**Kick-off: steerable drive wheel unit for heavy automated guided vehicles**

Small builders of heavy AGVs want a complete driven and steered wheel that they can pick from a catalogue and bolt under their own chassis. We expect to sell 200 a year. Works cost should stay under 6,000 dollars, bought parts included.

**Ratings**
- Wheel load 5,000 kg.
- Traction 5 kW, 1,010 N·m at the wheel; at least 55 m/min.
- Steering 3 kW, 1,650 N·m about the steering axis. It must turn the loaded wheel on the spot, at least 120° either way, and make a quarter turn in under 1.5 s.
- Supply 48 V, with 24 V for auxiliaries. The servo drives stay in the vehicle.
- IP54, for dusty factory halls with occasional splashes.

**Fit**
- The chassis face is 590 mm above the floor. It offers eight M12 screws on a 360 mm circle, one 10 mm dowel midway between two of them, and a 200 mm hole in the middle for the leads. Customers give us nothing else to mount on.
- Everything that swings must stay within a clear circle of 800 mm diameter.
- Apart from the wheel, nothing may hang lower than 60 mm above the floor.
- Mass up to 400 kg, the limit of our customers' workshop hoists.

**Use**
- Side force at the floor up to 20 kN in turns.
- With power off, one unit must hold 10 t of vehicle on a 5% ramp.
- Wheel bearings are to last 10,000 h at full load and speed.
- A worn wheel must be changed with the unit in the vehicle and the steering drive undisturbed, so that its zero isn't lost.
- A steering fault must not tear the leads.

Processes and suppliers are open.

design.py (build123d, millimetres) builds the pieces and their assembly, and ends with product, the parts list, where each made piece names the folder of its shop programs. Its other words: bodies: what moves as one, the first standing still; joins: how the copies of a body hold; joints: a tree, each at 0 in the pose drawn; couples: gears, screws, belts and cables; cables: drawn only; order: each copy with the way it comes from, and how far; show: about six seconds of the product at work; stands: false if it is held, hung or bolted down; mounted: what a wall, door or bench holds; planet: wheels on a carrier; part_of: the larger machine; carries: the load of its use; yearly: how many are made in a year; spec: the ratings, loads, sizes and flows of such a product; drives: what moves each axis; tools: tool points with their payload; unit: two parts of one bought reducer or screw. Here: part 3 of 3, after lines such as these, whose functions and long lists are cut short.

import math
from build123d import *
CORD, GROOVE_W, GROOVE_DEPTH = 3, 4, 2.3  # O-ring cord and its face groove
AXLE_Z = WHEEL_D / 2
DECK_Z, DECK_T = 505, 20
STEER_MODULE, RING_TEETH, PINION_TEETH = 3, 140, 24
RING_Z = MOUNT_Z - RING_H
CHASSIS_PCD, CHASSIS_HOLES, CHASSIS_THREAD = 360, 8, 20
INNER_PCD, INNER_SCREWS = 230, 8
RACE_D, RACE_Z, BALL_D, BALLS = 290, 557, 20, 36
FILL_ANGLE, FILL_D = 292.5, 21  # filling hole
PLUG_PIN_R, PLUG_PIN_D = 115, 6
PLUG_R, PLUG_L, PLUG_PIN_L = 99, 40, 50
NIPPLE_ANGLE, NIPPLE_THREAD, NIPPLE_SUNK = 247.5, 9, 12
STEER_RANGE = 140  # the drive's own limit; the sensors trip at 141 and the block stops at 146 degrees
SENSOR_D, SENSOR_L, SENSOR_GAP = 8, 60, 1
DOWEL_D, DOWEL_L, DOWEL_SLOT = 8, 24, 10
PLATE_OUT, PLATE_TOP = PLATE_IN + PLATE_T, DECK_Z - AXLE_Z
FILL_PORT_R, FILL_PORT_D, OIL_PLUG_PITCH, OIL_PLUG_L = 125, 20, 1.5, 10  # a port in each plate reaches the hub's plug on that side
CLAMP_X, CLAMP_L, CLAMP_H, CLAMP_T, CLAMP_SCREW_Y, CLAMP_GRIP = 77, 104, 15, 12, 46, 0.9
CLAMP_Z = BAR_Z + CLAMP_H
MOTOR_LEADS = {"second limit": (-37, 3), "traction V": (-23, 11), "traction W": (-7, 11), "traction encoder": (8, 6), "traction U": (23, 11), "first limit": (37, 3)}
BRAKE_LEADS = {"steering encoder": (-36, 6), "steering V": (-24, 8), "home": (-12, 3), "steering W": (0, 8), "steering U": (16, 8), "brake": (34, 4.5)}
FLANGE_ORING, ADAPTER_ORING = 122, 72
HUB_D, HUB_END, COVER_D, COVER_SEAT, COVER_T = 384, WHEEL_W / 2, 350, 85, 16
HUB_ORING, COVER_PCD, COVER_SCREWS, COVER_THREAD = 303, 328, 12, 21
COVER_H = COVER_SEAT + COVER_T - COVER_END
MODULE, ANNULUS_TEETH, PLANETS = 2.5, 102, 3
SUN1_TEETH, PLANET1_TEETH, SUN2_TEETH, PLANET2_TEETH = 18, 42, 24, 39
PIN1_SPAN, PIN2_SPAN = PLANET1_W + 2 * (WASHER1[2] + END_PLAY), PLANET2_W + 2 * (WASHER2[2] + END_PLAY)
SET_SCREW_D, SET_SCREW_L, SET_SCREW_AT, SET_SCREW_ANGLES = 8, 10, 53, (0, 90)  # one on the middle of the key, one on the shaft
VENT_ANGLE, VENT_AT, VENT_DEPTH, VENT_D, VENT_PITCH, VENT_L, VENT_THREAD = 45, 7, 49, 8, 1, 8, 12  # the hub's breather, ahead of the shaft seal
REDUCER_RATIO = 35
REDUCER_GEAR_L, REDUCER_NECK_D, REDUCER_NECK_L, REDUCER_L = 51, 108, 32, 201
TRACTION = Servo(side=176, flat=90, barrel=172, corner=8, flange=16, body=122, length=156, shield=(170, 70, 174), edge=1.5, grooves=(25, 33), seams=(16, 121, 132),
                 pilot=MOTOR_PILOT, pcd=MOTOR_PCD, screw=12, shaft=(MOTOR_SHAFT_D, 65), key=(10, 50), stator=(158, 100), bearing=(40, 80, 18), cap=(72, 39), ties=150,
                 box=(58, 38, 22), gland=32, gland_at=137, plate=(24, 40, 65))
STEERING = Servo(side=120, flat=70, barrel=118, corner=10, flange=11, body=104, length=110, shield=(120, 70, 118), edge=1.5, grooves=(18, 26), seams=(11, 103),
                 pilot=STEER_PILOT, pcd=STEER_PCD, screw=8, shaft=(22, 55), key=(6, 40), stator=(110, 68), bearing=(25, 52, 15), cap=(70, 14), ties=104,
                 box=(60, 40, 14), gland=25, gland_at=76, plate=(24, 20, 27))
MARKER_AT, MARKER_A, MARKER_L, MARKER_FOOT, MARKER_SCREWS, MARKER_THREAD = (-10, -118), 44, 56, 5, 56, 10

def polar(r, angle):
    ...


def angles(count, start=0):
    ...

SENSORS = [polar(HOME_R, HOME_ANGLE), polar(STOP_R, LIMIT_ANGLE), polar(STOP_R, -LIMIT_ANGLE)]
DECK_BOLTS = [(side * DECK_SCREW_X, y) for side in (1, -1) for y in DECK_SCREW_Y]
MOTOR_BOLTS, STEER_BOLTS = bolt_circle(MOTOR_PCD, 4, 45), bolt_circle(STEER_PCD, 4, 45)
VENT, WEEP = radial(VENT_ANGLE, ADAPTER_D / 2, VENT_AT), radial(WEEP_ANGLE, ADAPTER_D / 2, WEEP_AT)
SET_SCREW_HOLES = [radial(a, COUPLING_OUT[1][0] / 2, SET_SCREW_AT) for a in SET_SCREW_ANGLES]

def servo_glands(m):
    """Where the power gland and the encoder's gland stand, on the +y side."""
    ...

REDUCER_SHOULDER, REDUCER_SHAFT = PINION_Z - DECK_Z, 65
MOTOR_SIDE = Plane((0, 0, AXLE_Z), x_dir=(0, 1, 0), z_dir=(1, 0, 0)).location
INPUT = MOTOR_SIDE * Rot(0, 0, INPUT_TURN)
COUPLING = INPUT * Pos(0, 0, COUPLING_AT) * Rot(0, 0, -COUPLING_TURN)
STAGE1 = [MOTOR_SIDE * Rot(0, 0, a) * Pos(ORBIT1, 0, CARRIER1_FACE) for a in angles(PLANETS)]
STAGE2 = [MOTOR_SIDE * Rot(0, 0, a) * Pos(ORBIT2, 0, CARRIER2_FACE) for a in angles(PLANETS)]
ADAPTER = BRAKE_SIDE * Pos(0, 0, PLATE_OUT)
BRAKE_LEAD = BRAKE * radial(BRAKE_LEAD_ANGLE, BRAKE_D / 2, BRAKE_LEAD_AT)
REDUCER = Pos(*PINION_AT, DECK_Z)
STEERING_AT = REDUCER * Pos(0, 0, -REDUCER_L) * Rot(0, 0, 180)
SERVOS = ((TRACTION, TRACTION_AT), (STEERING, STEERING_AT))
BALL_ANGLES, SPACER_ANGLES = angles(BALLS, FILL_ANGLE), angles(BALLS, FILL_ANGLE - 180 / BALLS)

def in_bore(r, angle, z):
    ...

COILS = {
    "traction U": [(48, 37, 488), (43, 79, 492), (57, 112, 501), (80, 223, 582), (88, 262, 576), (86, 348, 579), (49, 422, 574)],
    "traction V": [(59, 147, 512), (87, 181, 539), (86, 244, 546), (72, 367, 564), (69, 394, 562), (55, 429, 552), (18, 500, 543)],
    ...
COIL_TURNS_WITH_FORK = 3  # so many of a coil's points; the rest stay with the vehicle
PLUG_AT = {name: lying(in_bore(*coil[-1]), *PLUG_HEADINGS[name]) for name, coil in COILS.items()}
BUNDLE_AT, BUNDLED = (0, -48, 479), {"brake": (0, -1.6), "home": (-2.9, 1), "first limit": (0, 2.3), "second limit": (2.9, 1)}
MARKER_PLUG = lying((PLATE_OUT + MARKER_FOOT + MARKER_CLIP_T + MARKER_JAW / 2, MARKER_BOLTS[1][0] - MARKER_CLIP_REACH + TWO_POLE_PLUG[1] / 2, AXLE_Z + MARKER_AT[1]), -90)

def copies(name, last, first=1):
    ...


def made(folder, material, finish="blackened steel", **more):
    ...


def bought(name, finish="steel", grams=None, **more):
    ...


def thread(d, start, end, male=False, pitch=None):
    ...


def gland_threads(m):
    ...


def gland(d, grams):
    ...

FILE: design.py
def socket_screw(d, length):
    """Class 12.9, fitted with medium threadlocker."""
    return bought(f"ISO4762 M{d}x{length}", "blackened steel")


def hard_dowel(d, length, grams):
    return bought(f"dowel pin ISO 8734 {d} x {length}, hardened", grams=grams, material="bearing steel 100Cr6")


def circlip(d, thick, grams):
    return bought(f"retaining clip DIN 471 {d} x {thick}", "blackened steel", grams, material="spring steel", flexible=True)


def rubber(name, grams):
    return bought(name, "black rubber", grams, material="rubber NBR")


def plug(name, colour, grams):
    return bought(name, f"{colour} plastic", grams, material="PC")


def run(start, way, points, end, arrives):
    """A smooth way from start, leaving along way, through the points to its end."""
    spots = [Vector(start), *map(Vector, points), Vector(end)]
    ways = [(b - a).normalized() * (c - b).length + (c - b).normalized() * (b - a).length for a, b, c in zip(spots, spots[1:], spots[2:])]
    return [["frame", list(spot), list(Vector(w).normalized())] for spot, w in zip(spots, [way, *ways, arrives])]


def into_plug(start, way, points, plug):
    ahead = plug.z_axis.direction
    return [*run(start, way, points, plug.position, ahead), ["frame", list(plug.position + 10 * ahead), list(ahead)]]


def coil(name, start, way):
    """A service loop from start into its plug; it crosses from the fork to the vehicle."""
    points = into_plug(start, way, [in_bore(*point) for point in COILS[name][:-1]], PLUG_AT[name])
    return [["frame" if k <= COIL_TURNS_WITH_FORK else "chassis", spot, ahead] for k, (_, spot, ahead) in enumerate(points)]


def bundled(name, start, way, points):
    """A thin lead's way over the guard, and on with the bundle."""
    left, up = BUNDLED[name]
    loop = [[body, list(Vector(spot) + left * Vector(-ahead[1], ahead[0]).normalized() + Vector(0, 0, up)), ahead] for body, spot, ahead in coil("bundle", BUNDLE_AT, FRONT)]
    return run(start, way, points, *loop[0][1:]) + loop[1:]


def lead(name, colour, start, way, outside, on_guard=()):
    """A lead by the outside points to its groove in a clamp, and from there through its service loop."""
    side, (y, d) = (1, MOTOR_LEADS[name]) if name in MOTOR_LEADS else (-1, BRAKE_LEADS[name])
    enters, leaves, inward = *[(side * (CLAMP_X + face * CLAMP_T / 2), y, CLAMP_Z) for face in (1, -1)], (-side, 0, 0)
    inside = bundled(name, leaves, inward, on_guard) if on_guard else coil(name, leaves, inward)
    return {"d": d, "finish": f"{colour} rubber", "through": run(start, way, outside, enters, inward) + inside}


def marker_wire(rise):
    return {"d": 3, "finish": "black rubber", "through": into_plug(beside(MARKER_OUTLET, 0, 0, rise), FRONT, [], MARKER_PLUG * Pos(0, rise / 2))}


def put(names, way=None, travel=None, **more):
    return {"put": [names] if isinstance(names, str) else names, **({"from": list(way), "travel": travel} if way else {}), **more}


def hinge(name, on, moves, place, **more):
    return {"name": name, "type": "hinge", "on": on, "moves": moves, "at": list(place.position), "axis": list(place.z_axis.direction), **more}


ALLOY, CASE, C45 = "alloy steel 42CrMo4", "case-hardening steel 16MnCr5", "steel C45"
RED, YELLOW, BLUE, GREY = "#e8391f", "#f5d014", "#7fbdf0", "#d8d8d4"
TRACTION_MOTOR = "servo motor 176 frame, 48 V 5 kW 1500 rpm 31.8 Nm, IP65, with shaft seal, encoder and thermal protector (PTC thermistor)"
STEERING_MOTOR = "servo motor 120 frame, 48 V 3 kW 3000 rpm 9.55 Nm, IP65, with absolute encoder and thermal protector (PTC thermistor)"
STEERING_REDUCER = "planetary reducer, two stages, 35:1, 320 Nm, 640 Nm peak, shaft DIN 5480 W32 x 1.25 x 24 in tapered roller bearings, 9 kN radial, 18 kN peak"
HOLDING_BRAKE = "spring-applied electromagnetic brake 24 V 50 W 60 Nm"
WHEEL_BEARINGS, SHAFT_BEARING = "ball bearing 6022 C3, 110 x 170 x 28", "ball bearing 6305-2Z, 25 x 62 x 17, greased for life"
ABOVE, BELOW, RIGHT, LEFT, FRONT = (0, 0, 1), (0, 0, -1), (1, 0, 0), (-1, 0, 0), (0, -1, 0)
STAGE1_RATIO, STAGE2_RATIO = 1 + ANNULUS_TEETH / SUN1_TEETH, 1 + ANNULUS_TEETH / SUN2_TEETH
TRACTION_RATIO = STAGE1_RATIO * STAGE2_RATIO - 1
STEER_RATIO = REDUCER_RATIO * RING_TEETH / PINION_TEETH
WHEEL_LOAD_KG, WHEEL_TORQUE, STEER_TORQUE = 5000, 1010, 1650  # rated
TRACTION_UNIT = ["Traction motor-1", "Traction rating plate-1", "Traction stator-1", "Traction rotor-1", *copies("Traction motor bearing", 2), "Traction encoder-1"]
STEERING_UNIT = ["Steering motor-1", "Steering rating plate-1", "Steering stator-1", "Steering rotor-1", *copies("Steering motor bearing", 2), "Steering encoder-1"]
REDUCER_UNIT = ["Reducer head-1", "Reducer seal cap-1", "Reducer case-1", "Reducer output-1", "Reducer input-1"]
BRAKE_UNIT = ["Brake magnet-1", "Brake coil-1", *copies("Brake spring", 6), "Brake armature-1", "Brake disc-1", "Brake flange-1", "Brake dust ring-1", "Brake cap-1", "Brake grommet-1"]
PLUGS = ["Red steering plug-1", "Blue traction plug-1", "Yellow traction plug-1", "Brake and sensor plug-1", "Traction encoder plug-1",
         "Steering encoder plug-1", "Blue steering plug-1", "Red traction plug-1", "Yellow steering plug-1"]  # from the lowest up
TO_FILLING_HOLE = [[*polar(-90, FILL_ANGLE), 0], [0, 0, 60]]


def fed_in(name, angle):
    """A ball or spacer goes through the filling hole and round the raceway to its place."""
    return put(name, turn={"at": [0, 0, RACE_Z], "axis": [0, 0, 1], "angle": FILL_ANGLE - angle}, path=TO_FILLING_HOLE)


def planet_steps(stage, k):
    """A planet gets its needle bearing, and goes onto its pin between two washers."""
    return [{"group": f"{stage} planet {k}", "steps": [put(f"{stage} planet-{k}"), put(f"{stage} needle bearing-{k}", RIGHT, 40)]},
            {"group": f"{stage} pin {k}", "steps": [put(f"{stage} pin-{k}"), put(f"{stage} washer-{k + PLANETS}", LEFT, 70),
                                                    put(f"@{stage} planet {k}", LEFT, 70), put(f"{stage} washer-{k}", LEFT, 40)]},
            put(f"@{stage} pin {k}", RIGHT, 40)]


def cover_steps(k, out):
    return [put(f"Cover O-ring-{k}", out, 20),
            {"group": f"cover {k}", "steps": [put(f"Hub cover-{k}"), put([f"Wheel bearing outer-{k}", f"Wheel bearing inner-{k}"], out, 60),
                                              put(f"Hub seal-{k}", out, 30), put(f"Oil plug-{k}", out, 20)]},
            put(f"@cover {k}", out, 60), put(copies("Cover screw", COVER_SCREWS * k, COVER_SCREWS * (k - 1) + 1), out, 40)]


TRACTION_GLAND, TRACTION_SIGNAL, STEER_GLAND, STEER_SIGNAL = [tuple((place * outlet * Pos(0, 0, high)).position)
                                                              for m, place in SERVOS for outlet, high in zip(servo_glands(m), (21, 12))]
SENSOR_TAIL = RING_Z - SENSOR_GAP - SENSOR_L
MARKER_OUTLET = (PLATE_OUT + 16, MARKER_AT[0] - MARKER_A / 2, AXLE_Z + MARKER_AT[1])


def beside(spot, x, y, z):
    return spot[0] + x, spot[1] + y, spot[2] + z


product = {
    "name": "Heavy-duty AGV drive and steering wheel, 5 t",
    "yearly": 200,
    "part_of": "automated guided vehicle",
    "stands": False,
    "mounted": ["Outer ring-1"],
    "pieces": {
        "Outer ring": made("outer_ring", ALLOY),
        "Inner ring": made("inner_ring", ALLOY),
        "Filling plug": made("filling_plug", ALLOY),
        "Ball spacer": made("ball_spacer", "acetal (POM)", "white plastic"),
        "Deck": made("deck", C45, threads=[thread(SENSOR_D, (x, y, 0), (x, y, DECK_T), pitch=1) for x, y in SENSORS]),
        "Motor plate": made("motor_plate", C45),
        "Brake plate": made("brake_plate", C45),
        "Cross bar": made("cross_bar", C45),
        "Cable guard": made("cable_guard", "mild steel S235"),
        "Motor side cable clamp": made("motor_side_clamp", "acetal (POM)", "black plastic"),
        "Brake side cable clamp": made("brake_side_clamp", "acetal (POM)", "black plastic"),
        "Stop block": made("stop_block", ALLOY),
        "Motor spigot": made("motor_spigot", ALLOY),
        "Brake spigot": made("brake_spigot", ALLOY),
        "Brake adapter": made("brake_adapter", C45, threads=[thread(VENT_D, VENT.position, (VENT * Pos(0, 0, -VENT_THREAD)).position, pitch=VENT_PITCH)]),
        "Hub": made("hub", "ductile iron"),
        "Tread": made("tread", "rubber", "#ee7a0a plastic"),
        "Hub cover": made("hub_cover", "ductile iron", threads=[thread(12, (FILL_PORT_R, 0, COVER_H), (FILL_PORT_R, 0, COVER_H - COVER_T), pitch=OIL_PLUG_PITCH)]),
        "First ring gear": made("first_ring_gear", ALLOY, "steel"),
        "Second ring gear": made("second_ring_gear", ALLOY, "steel"),
        "First planet": made("first_planet", CASE, "steel"),
        "Second planet": made("second_planet", CASE, "steel"),
        "First pin": made("first_pin", CASE, "steel"),
        "Second pin": made("second_pin", CASE, "steel"),
        "First carrier": made("first_carrier", ALLOY, "steel"),
        "Fixed carrier": made("fixed_carrier", ALLOY, "steel"),
        "Torque tube": made("torque_tube", ALLOY, "steel"),
        "Thrust bush": made("thrust_bush", "phosphor bronze", "bronze"),
        "Second sun": made("second_sun", CASE, "steel"),
        "Input shaft": made("input_shaft", CASE, "steel"),
        "Coupling": made("coupling", ALLOY, "steel"),
        "Steering pinion": made("steering_pinion", ALLOY),
        "Pinion cap": made("pinion_cap", C45),
        "Marker clip": made("marker_clip", "spring steel"),
        "Traction motor": bought(TRACTION_MOTOR, "black paint", 5000, material="aluminium", threads=gland_threads(TRACTION)),
        "Traction rating plate": bought(TRACTION_MOTOR, "aluminium", 1),
        "Traction stator": bought(TRACTION_MOTOR, "copper", 8500),
        "Traction rotor": bought(TRACTION_MOTOR, "steel", 5500),
        "Traction motor bearing": bought(TRACTION_MOTOR, "steel", 370),
        "Traction encoder": bought(TRACTION_MOTOR, "green plastic", 60),
        "Steering motor": bought(STEERING_MOTOR, "black paint", 1700, material="aluminium", threads=gland_threads(STEERING)),
        "Steering rating plate": bought(STEERING_MOTOR, "aluminium", 1),
        "Steering stator": bought(STEERING_MOTOR, "copper", 2800),
        "Steering rotor": bought(STEERING_MOTOR, "steel", 1600),
        "Steering motor bearing": bought(STEERING_MOTOR, "steel", 130),
        "Steering encoder": bought(STEERING_MOTOR, "green plastic", 60),
        "Reducer head": bought(STEERING_REDUCER, "#dcd9d0 paint", 1500, material="aluminium"),
        "Reducer seal cap": bought(STEERING_REDUCER, "black rubber", 15),
        "Reducer case": bought(STEERING_REDUCER, "black paint", 3800, threads=[thread(8, (x, y, -REDUCER_L), (x, y, 18 - REDUCER_L)) for x, y in STEER_BOLTS]),
        "Reducer output": bought(STEERING_REDUCER, "steel", 3400, threads=[thread(8, (0, 0, REDUCER_SHAFT), (0, 0, REDUCER_SHAFT - 22))]),
        "Reducer input": bought(STEERING_REDUCER, "steel", 700),
        "Brake magnet": bought(HOLDING_BRAKE, "#a4c4d4 steel", 5000),
        "Brake coil": bought(HOLDING_BRAKE, "copper", 1200),
        "Brake spring": bought(HOLDING_BRAKE, "steel", 5),
        "Brake armature": bought(HOLDING_BRAKE, "steel", 880),
        "Brake disc": bought(HOLDING_BRAKE, "#6b5a48 plastic", 400),
        "Brake flange": bought(HOLDING_BRAKE, "blackened steel", 720),
        "Brake dust ring": bought(HOLDING_BRAKE, "black rubber", 20),
        "Brake cap": bought(HOLDING_BRAKE, "#f1efe8 plastic", 8),
        "Brake grommet": bought(HOLDING_BRAKE, "black rubber", 1),
        "Wheel bearing outer": bought(WHEEL_BEARINGS, grams=1300),
        "Wheel bearing inner": bought(WHEEL_BEARINGS, grams=650),
        "Shaft bearing inner": bought(SHAFT_BEARING, grams=110),
        "Shaft bearing outer": bought(SHAFT_BEARING, grams=120),
        "First needle bearing": bought("drawn cup needle bearing HK2016, 20 x 26 x 16", grams=16),
        "Second needle bearing": bought("drawn cup needle bearing HK3026, 30 x 37 x 26", grams=46),
        "Sun needle bearing": bought("drawn cup needle bearing HK3026, 30 x 37 x 26", grams=46),
        "First washer": bought("thrust washer AS2035, 20 x 35 x 1", grams=5),
        "Second washer": bought("thrust washer AS3047, 30 x 47 x 1", grams=8),
        "Ball": bought(f"BALL {BALL_D}"),
        "Race seal": rubber("slewing ring lip seal, NBR", 25),
        "Hub seal": rubber("shaft seal DIN 3760 AS 130 x 180 x 12, NBR", 160),
        "Shaft seal": rubber("shaft seal DIN 3760 AS 24 x 40 x 7, NBR", 10),
        "Flinger": rubber("flinger ring 24 x 44 x 3, NBR", 4),
        "Cover O-ring": bought(f"ORING {HUB_ORING}x{CORD}", "black rubber", material="rubber NBR"),
        "Flange O-ring": bought(f"ORING {FLANGE_ORING}x{CORD}", "black rubber", material="rubber NBR"),
        "Adapter O-ring": bought(f"ORING {ADAPTER_ORING}x{CORD}", "black rubber", material="rubber NBR"),
        "Sun circlip": circlip(60, 2, 13),
        "Tube circlip": circlip(60, 2, 13),
        "Shaft circlip": circlip(25, 1.2, 2),
        "Brake key": bought("parallel key DIN 6885 A 6 x 6 x 28", grams=8),
        "Plug pin": bought(f"slotted spring pin ISO 8752 {PLUG_PIN_D} x {PLUG_PIN_L}", "blackened steel", 7, material="spring steel"),
        "Bar dowel": hard_dowel(DOWEL_D, DOWEL_L, 9),
        "Deck dowel": hard_dowel(DOWEL_D, DOWEL_L, 9),
        "Spigot dowel": hard_dowel(DOWEL_D, DOWEL_L, 9),
        "Adapter dowel": hard_dowel(DOWEL_D, DOWEL_L, 9),
        "Breather": bought("breather plug with membrane, IP65, taper thread DIN 158 M8 x 1, thread lock", "blackened steel", 2, threads=[thread(VENT_D, (0, 0, 0), (0, 0, -VENT_L), True, VENT_PITCH)]),
        "Grease nipple": bought("grease nipple DIN 71412 A M6", "zinc steel", 3, threads=[thread(6, (0, 0, 0), (0, 0, -5.5), True)]),
        "Oil plug": bought("taper screw plug DIN 906 M12 x 1.5", "blackened steel", 7, threads=[thread(12, (0, 0, 0), (0, 0, -OIL_PLUG_L), True, OIL_PLUG_PITCH)]),
        "Slewing screw": socket_screw(12, 65),
        "Deck screw": socket_screw(12, 30),
        "Stop screw": socket_screw(8, 25),
        "Bar screw": socket_screw(8, 45),
        "Spigot screw": socket_screw(8, 20),
        "Cover screw": socket_screw(8, 25),
        "First ring screw": socket_screw(8, 40),
        "Second ring screw": socket_screw(8, 55),
        "Brake spigot screw": socket_screw(10, 30),
        "Adapter screw": socket_screw(8, 30),
        "Brake screw": socket_screw(5, 50),
        "Traction motor screw": socket_screw(12, 45),
        "Marker screw": socket_screw(5, 12),
        "Guard screw": socket_screw(5, 16),
        "Clamp screw": socket_screw(5, 35),
        "Reducer screw": socket_screw(8, 25),
        "Steering motor screw": socket_screw(8, 25),
        "Pinion screw": bought("ISO10642 M8x25", "blackened steel"),
        "Coupling set screw": bought(f"ISO4026 M{SET_SCREW_D}x{SET_SCREW_L}", "blackened steel"),
        "Sensor": bought("inductive proximity sensor M8 x 1, 24 V PNP, normally closed, 3 mm", "chrome", 25, threads=[thread(SENSOR_D, (0, 0, 0), (0, 0, 10 - SENSOR_L), True, 1)]),
        "Sensor nut": bought("ISO4035 M8x1", "zinc steel"),
        "Traction gland": gland(TRACTION.gland, 90),
        "Steering gland": gland(STEERING.gland, 55),
        "Encoder gland": gland(12, 12),
        "Laser marker": bought("line laser module 24 V 1 W, IP65", "black paint", 220, material="aluminium"),
        "Red traction plug": plug("single-pole power plug 350 A", RED, 90),
        "Yellow traction plug": plug("single-pole power plug 350 A", YELLOW, 90),
        "Blue traction plug": plug("single-pole power plug 350 A", BLUE, 90),
        "Red steering plug": plug("single-pole power plug 150 A", RED, 45),
        "Yellow steering plug": plug("single-pole power plug 150 A", YELLOW, 45),
        "Blue steering plug": plug("single-pole power plug 150 A", BLUE, 45),
        "Traction encoder plug": plug("sealed signal plug, 12 poles, 2 A, coding A", "black", 15),
        "Steering encoder plug": plug("sealed signal plug, 8 poles, 2 A, coding B", "black", 10),
        "Brake and sensor plug": plug("sealed signal plug, 11 poles, 5 A, coding C", "black", 20),
        "Marker plug": plug("sealed plug, 2 poles, 3 A", "black", 5),
    },
    "bodies": {
        # The plugs stay with the vehicle, and each lead's coil winds and unwinds between its clamp and its plug. They are drawn lying in the bore, as delivered.
        "chassis": ["Outer ring-1", *PLUGS],
        # Balls and spacers go round at half the frame's speed, and needles and thrust washers at speeds of their own; each is listed with one neighbour
        "frame": ["Inner ring-1", *copies("Ball", BALLS), *copies("Ball spacer", BALLS), "Filling plug-1", "Plug pin-1", "Grease nipple-1", *copies("Race seal", 2),
                  *copies("Slewing screw", INNER_SCREWS), "Deck-1", *copies("Deck screw", len(DECK_BOLTS)), *copies("Deck dowel", 2), "Stop block-1", *copies("Stop screw", 2),
                  *copies("Sensor", 3), *copies("Sensor nut", 3), "Motor plate-1", "Brake plate-1", *copies("Cross bar", 2), *copies("Bar screw", 8), *copies("Bar dowel", 4),
                  "Cable guard-1", *copies("Guard screw", 4), *copies("Motor side cable clamp", 2), *copies("Brake side cable clamp", 2), *copies("Clamp screw", 4),
                  "Motor spigot-1", "Brake spigot-1", *copies("Spigot screw", 6), *copies("Brake spigot screw", 5), "Spigot dowel-1", "Flange O-ring-1",
                  *copies("Wheel bearing inner", 2), "Fixed carrier-1", "Torque tube-1", "Tube circlip-1", *copies("Second pin", PLANETS), *copies("Second washer", 2 * PLANETS),
                  "Shaft bearing outer-1", "Brake adapter-1", "Adapter O-ring-1", "Adapter dowel-1", "Shaft seal-1", "Breather-1", *copies("Adapter screw", 6), *copies("Brake screw", 6),
                  *[name for name in BRAKE_UNIT + TRACTION_UNIT + STEERING_UNIT if "rotor" not in name and "disc" not in name],
                  "Traction gland-1", "Steering gland-1", *copies("Encoder gland", 2), *copies("Traction motor screw", 4), "Laser marker-1", "Marker clip-1", *copies("Marker screw", 2),
                  "Reducer head-1", "Reducer seal cap-1", "Reducer case-1", *copies("Reducer screw", 4), *copies("Steering motor screw", 4), "Marker plug-1"],
        "wheel": ["Hub-1", "Tread-1", *copies("Hub cover", 2), *copies("Cover screw", 2 * COVER_SCREWS), *copies("Cover O-ring", 2), *copies("Oil plug", 2),
                  *copies("Wheel bearing outer", 2), *copies("Hub seal", 2), "First ring gear-1", "Second ring gear-1", *copies("First ring screw", 4), *copies("Second ring screw", 8)],
        "first carrier": ["First carrier-1", "Second sun-1", "Sun needle bearing-1", *copies("Thrust bush", 2), "Sun circlip-1", *copies("First pin", PLANETS), *copies("First washer", 2 * PLANETS)],
        "input": ["Input shaft-1", "Coupling-1", *copies("Coupling set screw", 2), "Brake key-1", "Shaft bearing inner-1", "Shaft circlip-1", "Flinger-1", "Brake disc-1", "Traction rotor-1"],
        **{f"{stage.lower()} planet {k}": [f"{stage} planet-{k}", f"{stage} needle bearing-{k}"] for stage in ("First", "Second") for k in (1, 2, 3)},
        "pinion": ["Steering pinion-1", "Pinion cap-1", "Pinion screw-1", "Reducer output-1"],
        "steering rotor": ["Steering rotor-1", "Reducer input-1"],
    },
    "joins": [
        ["Tread-1", "Hub-1", "overmould"],
        ["Plug pin-1", "Inner ring-1", "press"],
        *[[part, "Second sun-1", "press"] for part in ("Sun needle bearing-1", *copies("Thrust bush", 2))],
        ["Shaft seal-1", "Brake adapter-1", "press"],
        *[[part, "Input shaft-1", "press"] for part in ("Shaft bearing inner-1", "Flinger-1")],
        *[[seal, "Inner ring-1", "glue"] for seal in copies("Race seal", 2)],
        *[[dowel, "Motor plate-1", "press"] for dowel in ("Deck dowel-1", "Spigot dowel-1")],
        ["Deck dowel-2", "Brake plate-1", "press"],
        ["Adapter dowel-1", "Brake adapter-1", "press"],
        *[[dowel, f"Cross bar-{k}", "press"] for dowel, k in zip(copies("Bar dowel", 4), (1, 2, 2, 1))],
        *[[f"{part}-{k}", f"Hub cover-{k}", "press"] for part in ("Wheel bearing outer", "Hub seal") for k in (1, 2)],
        *[[f"{stage} needle bearing-{k}", f"{stage} planet-{k}", "press"] for stage in ("First", "Second") for k in (1, 2, 3)],
        *[[f"{stage} pin-{k}", carrier, "press"] for stage, carrier in (("First", "First carrier-1"), ("Second", "Fixed carrier-1")) for k in (1, 2, 3)],
    ],
    "joints": [
        hinge("steer", "chassis", "frame", Pos(0, 0, RACE_Z), range=[-STEER_RANGE, STEER_RANGE]),
        hinge("wheel", "frame", "wheel", MOTOR_SIDE),
        hinge("first carrier", "frame", "first carrier", MOTOR_SIDE),
        hinge("input", "frame", "input", MOTOR_SIDE),
        *[hinge(f"first planet {k}", "first carrier", f"first planet {k}", place * Pos(0, 0, PIN1_SPAN / 2)) for k, place in enumerate(STAGE1, 1)],
        *[hinge(f"second planet {k}", "frame", f"second planet {k}", place * Pos(0, 0, PIN2_SPAN / 2)) for k, place in enumerate(STAGE2, 1)],
        hinge("pinion", "frame", "pinion", REDUCER),
        hinge("steering rotor", "frame", "steering rotor", STEERING_AT),
    ],
    "couples": [
        {"follows": "pinion", "drive": "steer", "ratio": RING_TEETH / PINION_TEETH, "between": ["Steering pinion-1", "Outer ring-1"]},
        {"follows": "steering rotor", "drive": "pinion", "ratio": REDUCER_RATIO, "between": ["Reducer input-1", "Reducer output-1"], "unit": True},
        *[{"follows": f"second planet {k}", "drive": "wheel", "ratio": ANNULUS_TEETH / PLANET2_TEETH, "between": [f"Second planet-{k}", "Second ring gear-1"]} for k in (1, 2, 3)],
        {"follows": "first carrier", "drive": "second planet 1", "ratio": -PLANET2_TEETH / SUN2_TEETH, "between": ["Second sun-1", "Second planet-1"]},
        *[{"follows": f"first planet {k}", "drive": "wheel", "ratio": STAGE2_RATIO * ANNULUS_TEETH / PLANET1_TEETH, "between": [f"First planet-{k}", "First ring gear-1"], "planet": True} for k in (1, 2, 3)],
        {"follows": "input", "drive": "first planet 1", "ratio": -TRACTION_RATIO * PLANET1_TEETH / (STAGE2_RATIO * ANNULUS_TEETH), "between": ["Input shaft-1", "First planet-1"], "planet": True},
    ],
    "drives": [
        {"joint": "steer", "by": ["Steering stator-1", "Steering rotor-1"], "rated": STEER_TORQUE, "peak": 3300, "speed": round(3000 * 6 / STEER_RATIO)},
        {"joint": "wheel", "by": ["Traction stator-1", "Traction rotor-1"], "rated": WHEEL_TORQUE, "peak": 2500, "speed": round(1500 * 6 / TRACTION_RATIO), "brake": True},
    ],
    "tools": [{"on": "Hub-1", "at": [0, 0, AXLE_Z], "payload_kg": WHEEL_LOAD_KG}],
    "carries": [{"on": ["Tread-1"], "newtons": 9.81 * WHEEL_LOAD_KG, "way": [0, 0, 1]}],
    # Rails, both from the vehicle, which also holds the two servo drives and the stop circuit:
    #   48 V battery, 200 A, 450 A for 3 s. Fuse 160 A, slow -> traction drive -> 350 A plugs -> three 35 mm2 leads (120 A, 300 A for 3 s) -> traction motor;
    #   fuse 80 A, slow -> steering drive -> 150 A plugs -> three 16 mm2 leads (72 A, 145 A for 3 s) -> steering motor. The leads have silicone insulation for 180 C.
    #   24 V converter, fused at 3 A: traction drive's brake output -> two-core lead (2.1 A) -> brake; steering drive's inputs -> three-core leads -> home and
    #   limit sensors, where a broken lead reads as a limit (these four run as one bundle to one plug); vehicle output -> a lead still to be added -> two wires with their own plug -> laser marker.
    #   5 V, 0.2 A from each drive -> its encoder's screened cable, which also carries the motor's thermistor and frame earth.
    #   The vehicle's stop button takes torque off both drives on two channels and opens the brake supply, so that the springs apply the brake.
    "cables": [
        lead("traction U", RED, beside(TRACTION_GLAND, -3.2, 5.5, 0), ABOVE, [(255, 23, 413), (211, 20, 440), (160, 23, 452), (128, 23, 474)]),
        lead("traction V", YELLOW, beside(TRACTION_GLAND, 6.4, 0, 0), ABOVE, [(264, -8, 425), (211, -21, 445), (160, -23, 453), (128, -23, 474)]),
        lead("traction W", BLUE, beside(TRACTION_GLAND, -3.2, -5.5, 0), ABOVE, [(252, -5, 412), (206, -4, 436), (159, -6, 451), (127, -7, 474)]),
        lead("traction encoder", "black", TRACTION_SIGNAL, ABOVE, [(324, 0, 330), (302, 5, 379), (259, 8, 400), (200, 8, 412), (150, 9, 453), (118, 9, 478)]),
        lead("steering U", RED, beside(STEER_GLAND, -2.3, 0, -4), FRONT,
             [(-209, -265, 238), (-191, -263, 296), (-147, -218, 338), (-144, -172, 384), (-143, -96, 426), (-147, -50, 454), (-141, -14, 481), (-112, 14, 488)]),
        lead("steering V", YELLOW, beside(STEER_GLAND, 4.6, 0, 0), FRONT,
             [(-198, -265, 252), (-179, -244, 312), (-146, -210, 358), (-143, -170, 398), (-143, -96, 436), (-144, -52, 464), (-123, -29, 487)]),
        lead("steering W", BLUE, beside(STEER_GLAND, -2.3, 0, 4), FRONT,
             [(-215, -265, 254), (-199, -249, 315), (-171, -225, 333), (-143, -185, 355), (-143, -163, 364), (-144, -94, 386), (-143, -33, 416), (-148, -2, 449), (-119, 2, 482)]),
        lead("steering encoder", "black", STEER_SIGNAL, FRONT,
             [(-176, -254, 248), (-150, -231, 304), (-138, -191, 358), (-144, -165, 378), (-142, -119, 395), (-142, -50, 433), (-143, -36, 456), (-110, -38, 484)]),
        lead("brake", "black", BRAKE_LEAD.position, BRAKE_LEAD.z_axis.direction, [(-194, -31, 325), (-156, 0, 348), (-142, 30, 404), (-143, 38, 453), (-112, 36, 488)],
             [(-40, 30, 477), (-6, -8, 476)]),
        lead("home", GREY, (*SENSORS[0], SENSOR_TAIL), BELOW, [(-182, -48, 454), (-167, -21, 469), (-154, -16, 496), (-108, -12, 496)], [(-42, -13, 476), (-12, -26, 477)]),
        lead("first limit", GREY, (*SENSORS[1], SENSOR_TAIL), BELOW, [(150, 37, 458), (135, 38, 463), (124, 37, 484)], [(42, 32, 476), (8, -8, 479)]),
        lead("second limit", GREY, (*SENSORS[2], SENSOR_TAIL), BELOW, [(150, -36, 458), (136, -35, 462), (123, -37, 484)], [(44, -32, 476), (16, -28, 476)]),
        marker_wire(3),  # plus
        marker_wire(-3),  # minus
    ],
    "order": [
        {"group": "second stage", "steps": [put("Torque tube-1"), put("Fixed carrier-1", RIGHT, 30), put("Tube circlip-1", RIGHT, 10),
                                            *[step for k in (1, 2, 3) for step in planet_steps("Second", k)]]},
        {"group": "first stage", "steps": [put("Second sun-1"), put("Thrust bush-1", LEFT, 20), put("Sun needle bearing-1", RIGHT, 50), put("Thrust bush-2", RIGHT, 20),
                                           put("First carrier-1", RIGHT, 30), put("Sun circlip-1", RIGHT, 10), *[step for k in (1, 2, 3) for step in planet_steps("First", k)]]},
        {"group": "wheel", "steps": [put("Hub-1"), put("Tread-1", in_place="poured"),
                                     put("Second ring gear-1", LEFT, 110), put(copies("Second ring screw", 8), LEFT, 120),
                                     put("First ring gear-1", RIGHT, 80), put(copies("First ring screw", 4), RIGHT, 90),
                                     put("@second stage", LEFT, 110), put("@first stage", RIGHT, 130), *cover_steps(1, RIGHT), *cover_steps(2, LEFT)]},
        {"group": "slewing ring", "steps": [put("Inner ring-1"), put("Outer ring-1", ABOVE, 70),
                                            *[step for k in range(BALLS, 1, -1) for step in (fed_in(f"Ball-{k}", BALL_ANGLES[k - 1]), fed_in(f"Ball spacer-{k}", SPACER_ANGLES[k - 1]))],
                                            fed_in("Ball spacer-1", SPACER_ANGLES[0]),
                                            # the whole row closes up to let the last ball in; only its two neighbours are listed
                                            put("Ball-1", path=TO_FILLING_HOLE, aside={f"Ball spacer-{k}": [*polar(2.3, FILL_ANGLE + turn), 0] for k, turn in ((1, -90), (2, 90))}),
                                            put("Filling plug-1", (*polar(-1, FILL_ANGLE), 0), 50), put("Plug pin-1", ABOVE, 60),
                                            put("Grease nipple-1", (*polar(-1, NIPPLE_ANGLE), 0), 25), put("Race seal-1", ABOVE, 15), put("Race seal-2", BELOW, 15)]},
        put("Cable guard-1"), put(copies("Cross bar", 2), ABOVE, 20), put(copies("Guard screw", 4), BELOW, 20),
        put(copies("Bar dowel", 2), RIGHT, 20), put("Motor plate-1", RIGHT, 20), put(copies("Bar screw", 4), RIGHT, 60),
        put(copies("Bar dowel", 4, 3), LEFT, 20), put("Brake plate-1", LEFT, 20), put(copies("Bar screw", 8, 5), LEFT, 60),
        {"group": "deck", "steps": [put("Deck-1"), put("Stop block-1", ABOVE, 20), put(copies("Stop screw", 2), BELOW, 30),
                                    put(copies("Sensor", 3), BELOW, 40), put(copies("Sensor nut", 3), BELOW, 45), put(REDUCER_UNIT, BELOW, 80),
                                    *[put(f"Reducer screw-{k}", path=[[0, 0, -27], [*polar(40, a), 0]]) for k, a in enumerate(angles(4, 45), 1)],
                                    put(STEERING_UNIT, BELOW, 70), put(copies("Steering motor screw", 4), BELOW, 130),
                                    put(["Steering gland-1", "Encoder gland-2"], FRONT, 20)]},
        put(copies("Deck dowel", 2), ABOVE, 20), put("@deck", ABOVE, 350), put(copies("Deck screw", len(DECK_BOLTS)), ABOVE, 50),
        # the fork is complete before the wheel goes in, and stays so, with its steering motor, when the wheel is changed
        put("@wheel", FRONT, 460),  # the hub's filling of semi-fluid grease is not listed
        put("Spigot dowel-1", RIGHT, 40), put("Motor spigot-1", RIGHT, 100), put(copies("Spigot screw", 6), RIGHT, 40), put("Flange O-ring-1", RIGHT, 10),
        put("Brake spigot-1", LEFT, 220), put(copies("Brake spigot screw", 5), LEFT, 50),
        put("Input shaft-1", RIGHT, 350),
        put(["Shaft bearing inner-1", "Shaft bearing outer-1"], LEFT, 90), put("Shaft circlip-1", LEFT, 70), put("Adapter O-ring-1", LEFT, 70),
        {"group": "adapter", "steps": [put("Brake adapter-1"), put(["Shaft seal-1", "Adapter dowel-1"], RIGHT, 25), put("Breather-1", (ADAPTER * VENT).z_axis.direction, 15)]},
        put("@adapter", LEFT, 140), put(copies("Adapter screw", 6), LEFT, 60), put("Flinger-1", LEFT, 50), put("Brake key-1", INPUT.x_axis.direction, 15),
        put(BRAKE_UNIT, LEFT, 110), put(copies("Brake screw", 6), LEFT, 100),
        {"group": "traction motor", "steps": [put(TRACTION_UNIT), put("Coupling-1", LEFT, 70),
                                              *[put(f"Coupling set screw-{k}", (COUPLING * hole).z_axis.direction, 15) for k, hole in enumerate(SET_SCREW_HOLES, 1)],
                                              put(["Traction gland-1", "Encoder gland-1"], ABOVE, 20)]},
        put("@traction motor", RIGHT, 140), put(copies("Traction motor screw", 4), RIGHT, 180),
        put("Laser marker-1", RIGHT, 20),
        {"group": "marker clip", "steps": [put("Marker clip-1"), put("Marker plug-1", FRONT, 30)]},
        put("@marker clip", RIGHT, 20), put(copies("Marker screw", 2), RIGHT, 70),
        put("@slewing ring", ABOVE, 30), put(copies("Slewing screw", INNER_SCREWS), ABOVE, 90),
        put("Steering pinion-1", ABOVE, 80), put("Pinion cap-1", ABOVE, 20), put("Pinion screw-1", ABOVE, 40),
        # the leads are laid in between the lower and the upper halves
        *[put(f"{side} side cable clamp-{k}", path=[[0, 0, 1], [inward, 0, 0], [0, 0, 130]]) for k in (1, 2) for side, inward in (("Motor", -10), ("Brake", 10))],
        put(copies("Clamp screw", 4), ABOVE, 130),
        *[put(name, ABOVE, 120) for name in PLUGS],
    ],
    "show": [{"move": {"wheel": 180}, "seconds": 1.5}, {"move": {"steer": 120, "wheel": 270}, "seconds": 1.5},
             {"move": {"steer": -90, "wheel": 450}, "seconds": 2.5}, {"move": {"steer": 0, "wheel": 540}, "seconds": 1.5}],
    "spec": {"grams": 350000,
             "volts": 48, "watts": 8000, "ip": 54, "mates": [["Outer ring-1", f"PCD {CHASSIS_PCD}"]],
             "loads": [{"on": "Tread-1", "newtons": 9.81 * WHEEL_LOAD_KG, "way": [0, 0, 1], "at": [0, 0, 0]},
                       {"joint": "wheel", "newton_metres": WHEEL_TORQUE}, {"joint": "steer", "newton_metres": STEER_TORQUE}]},
}
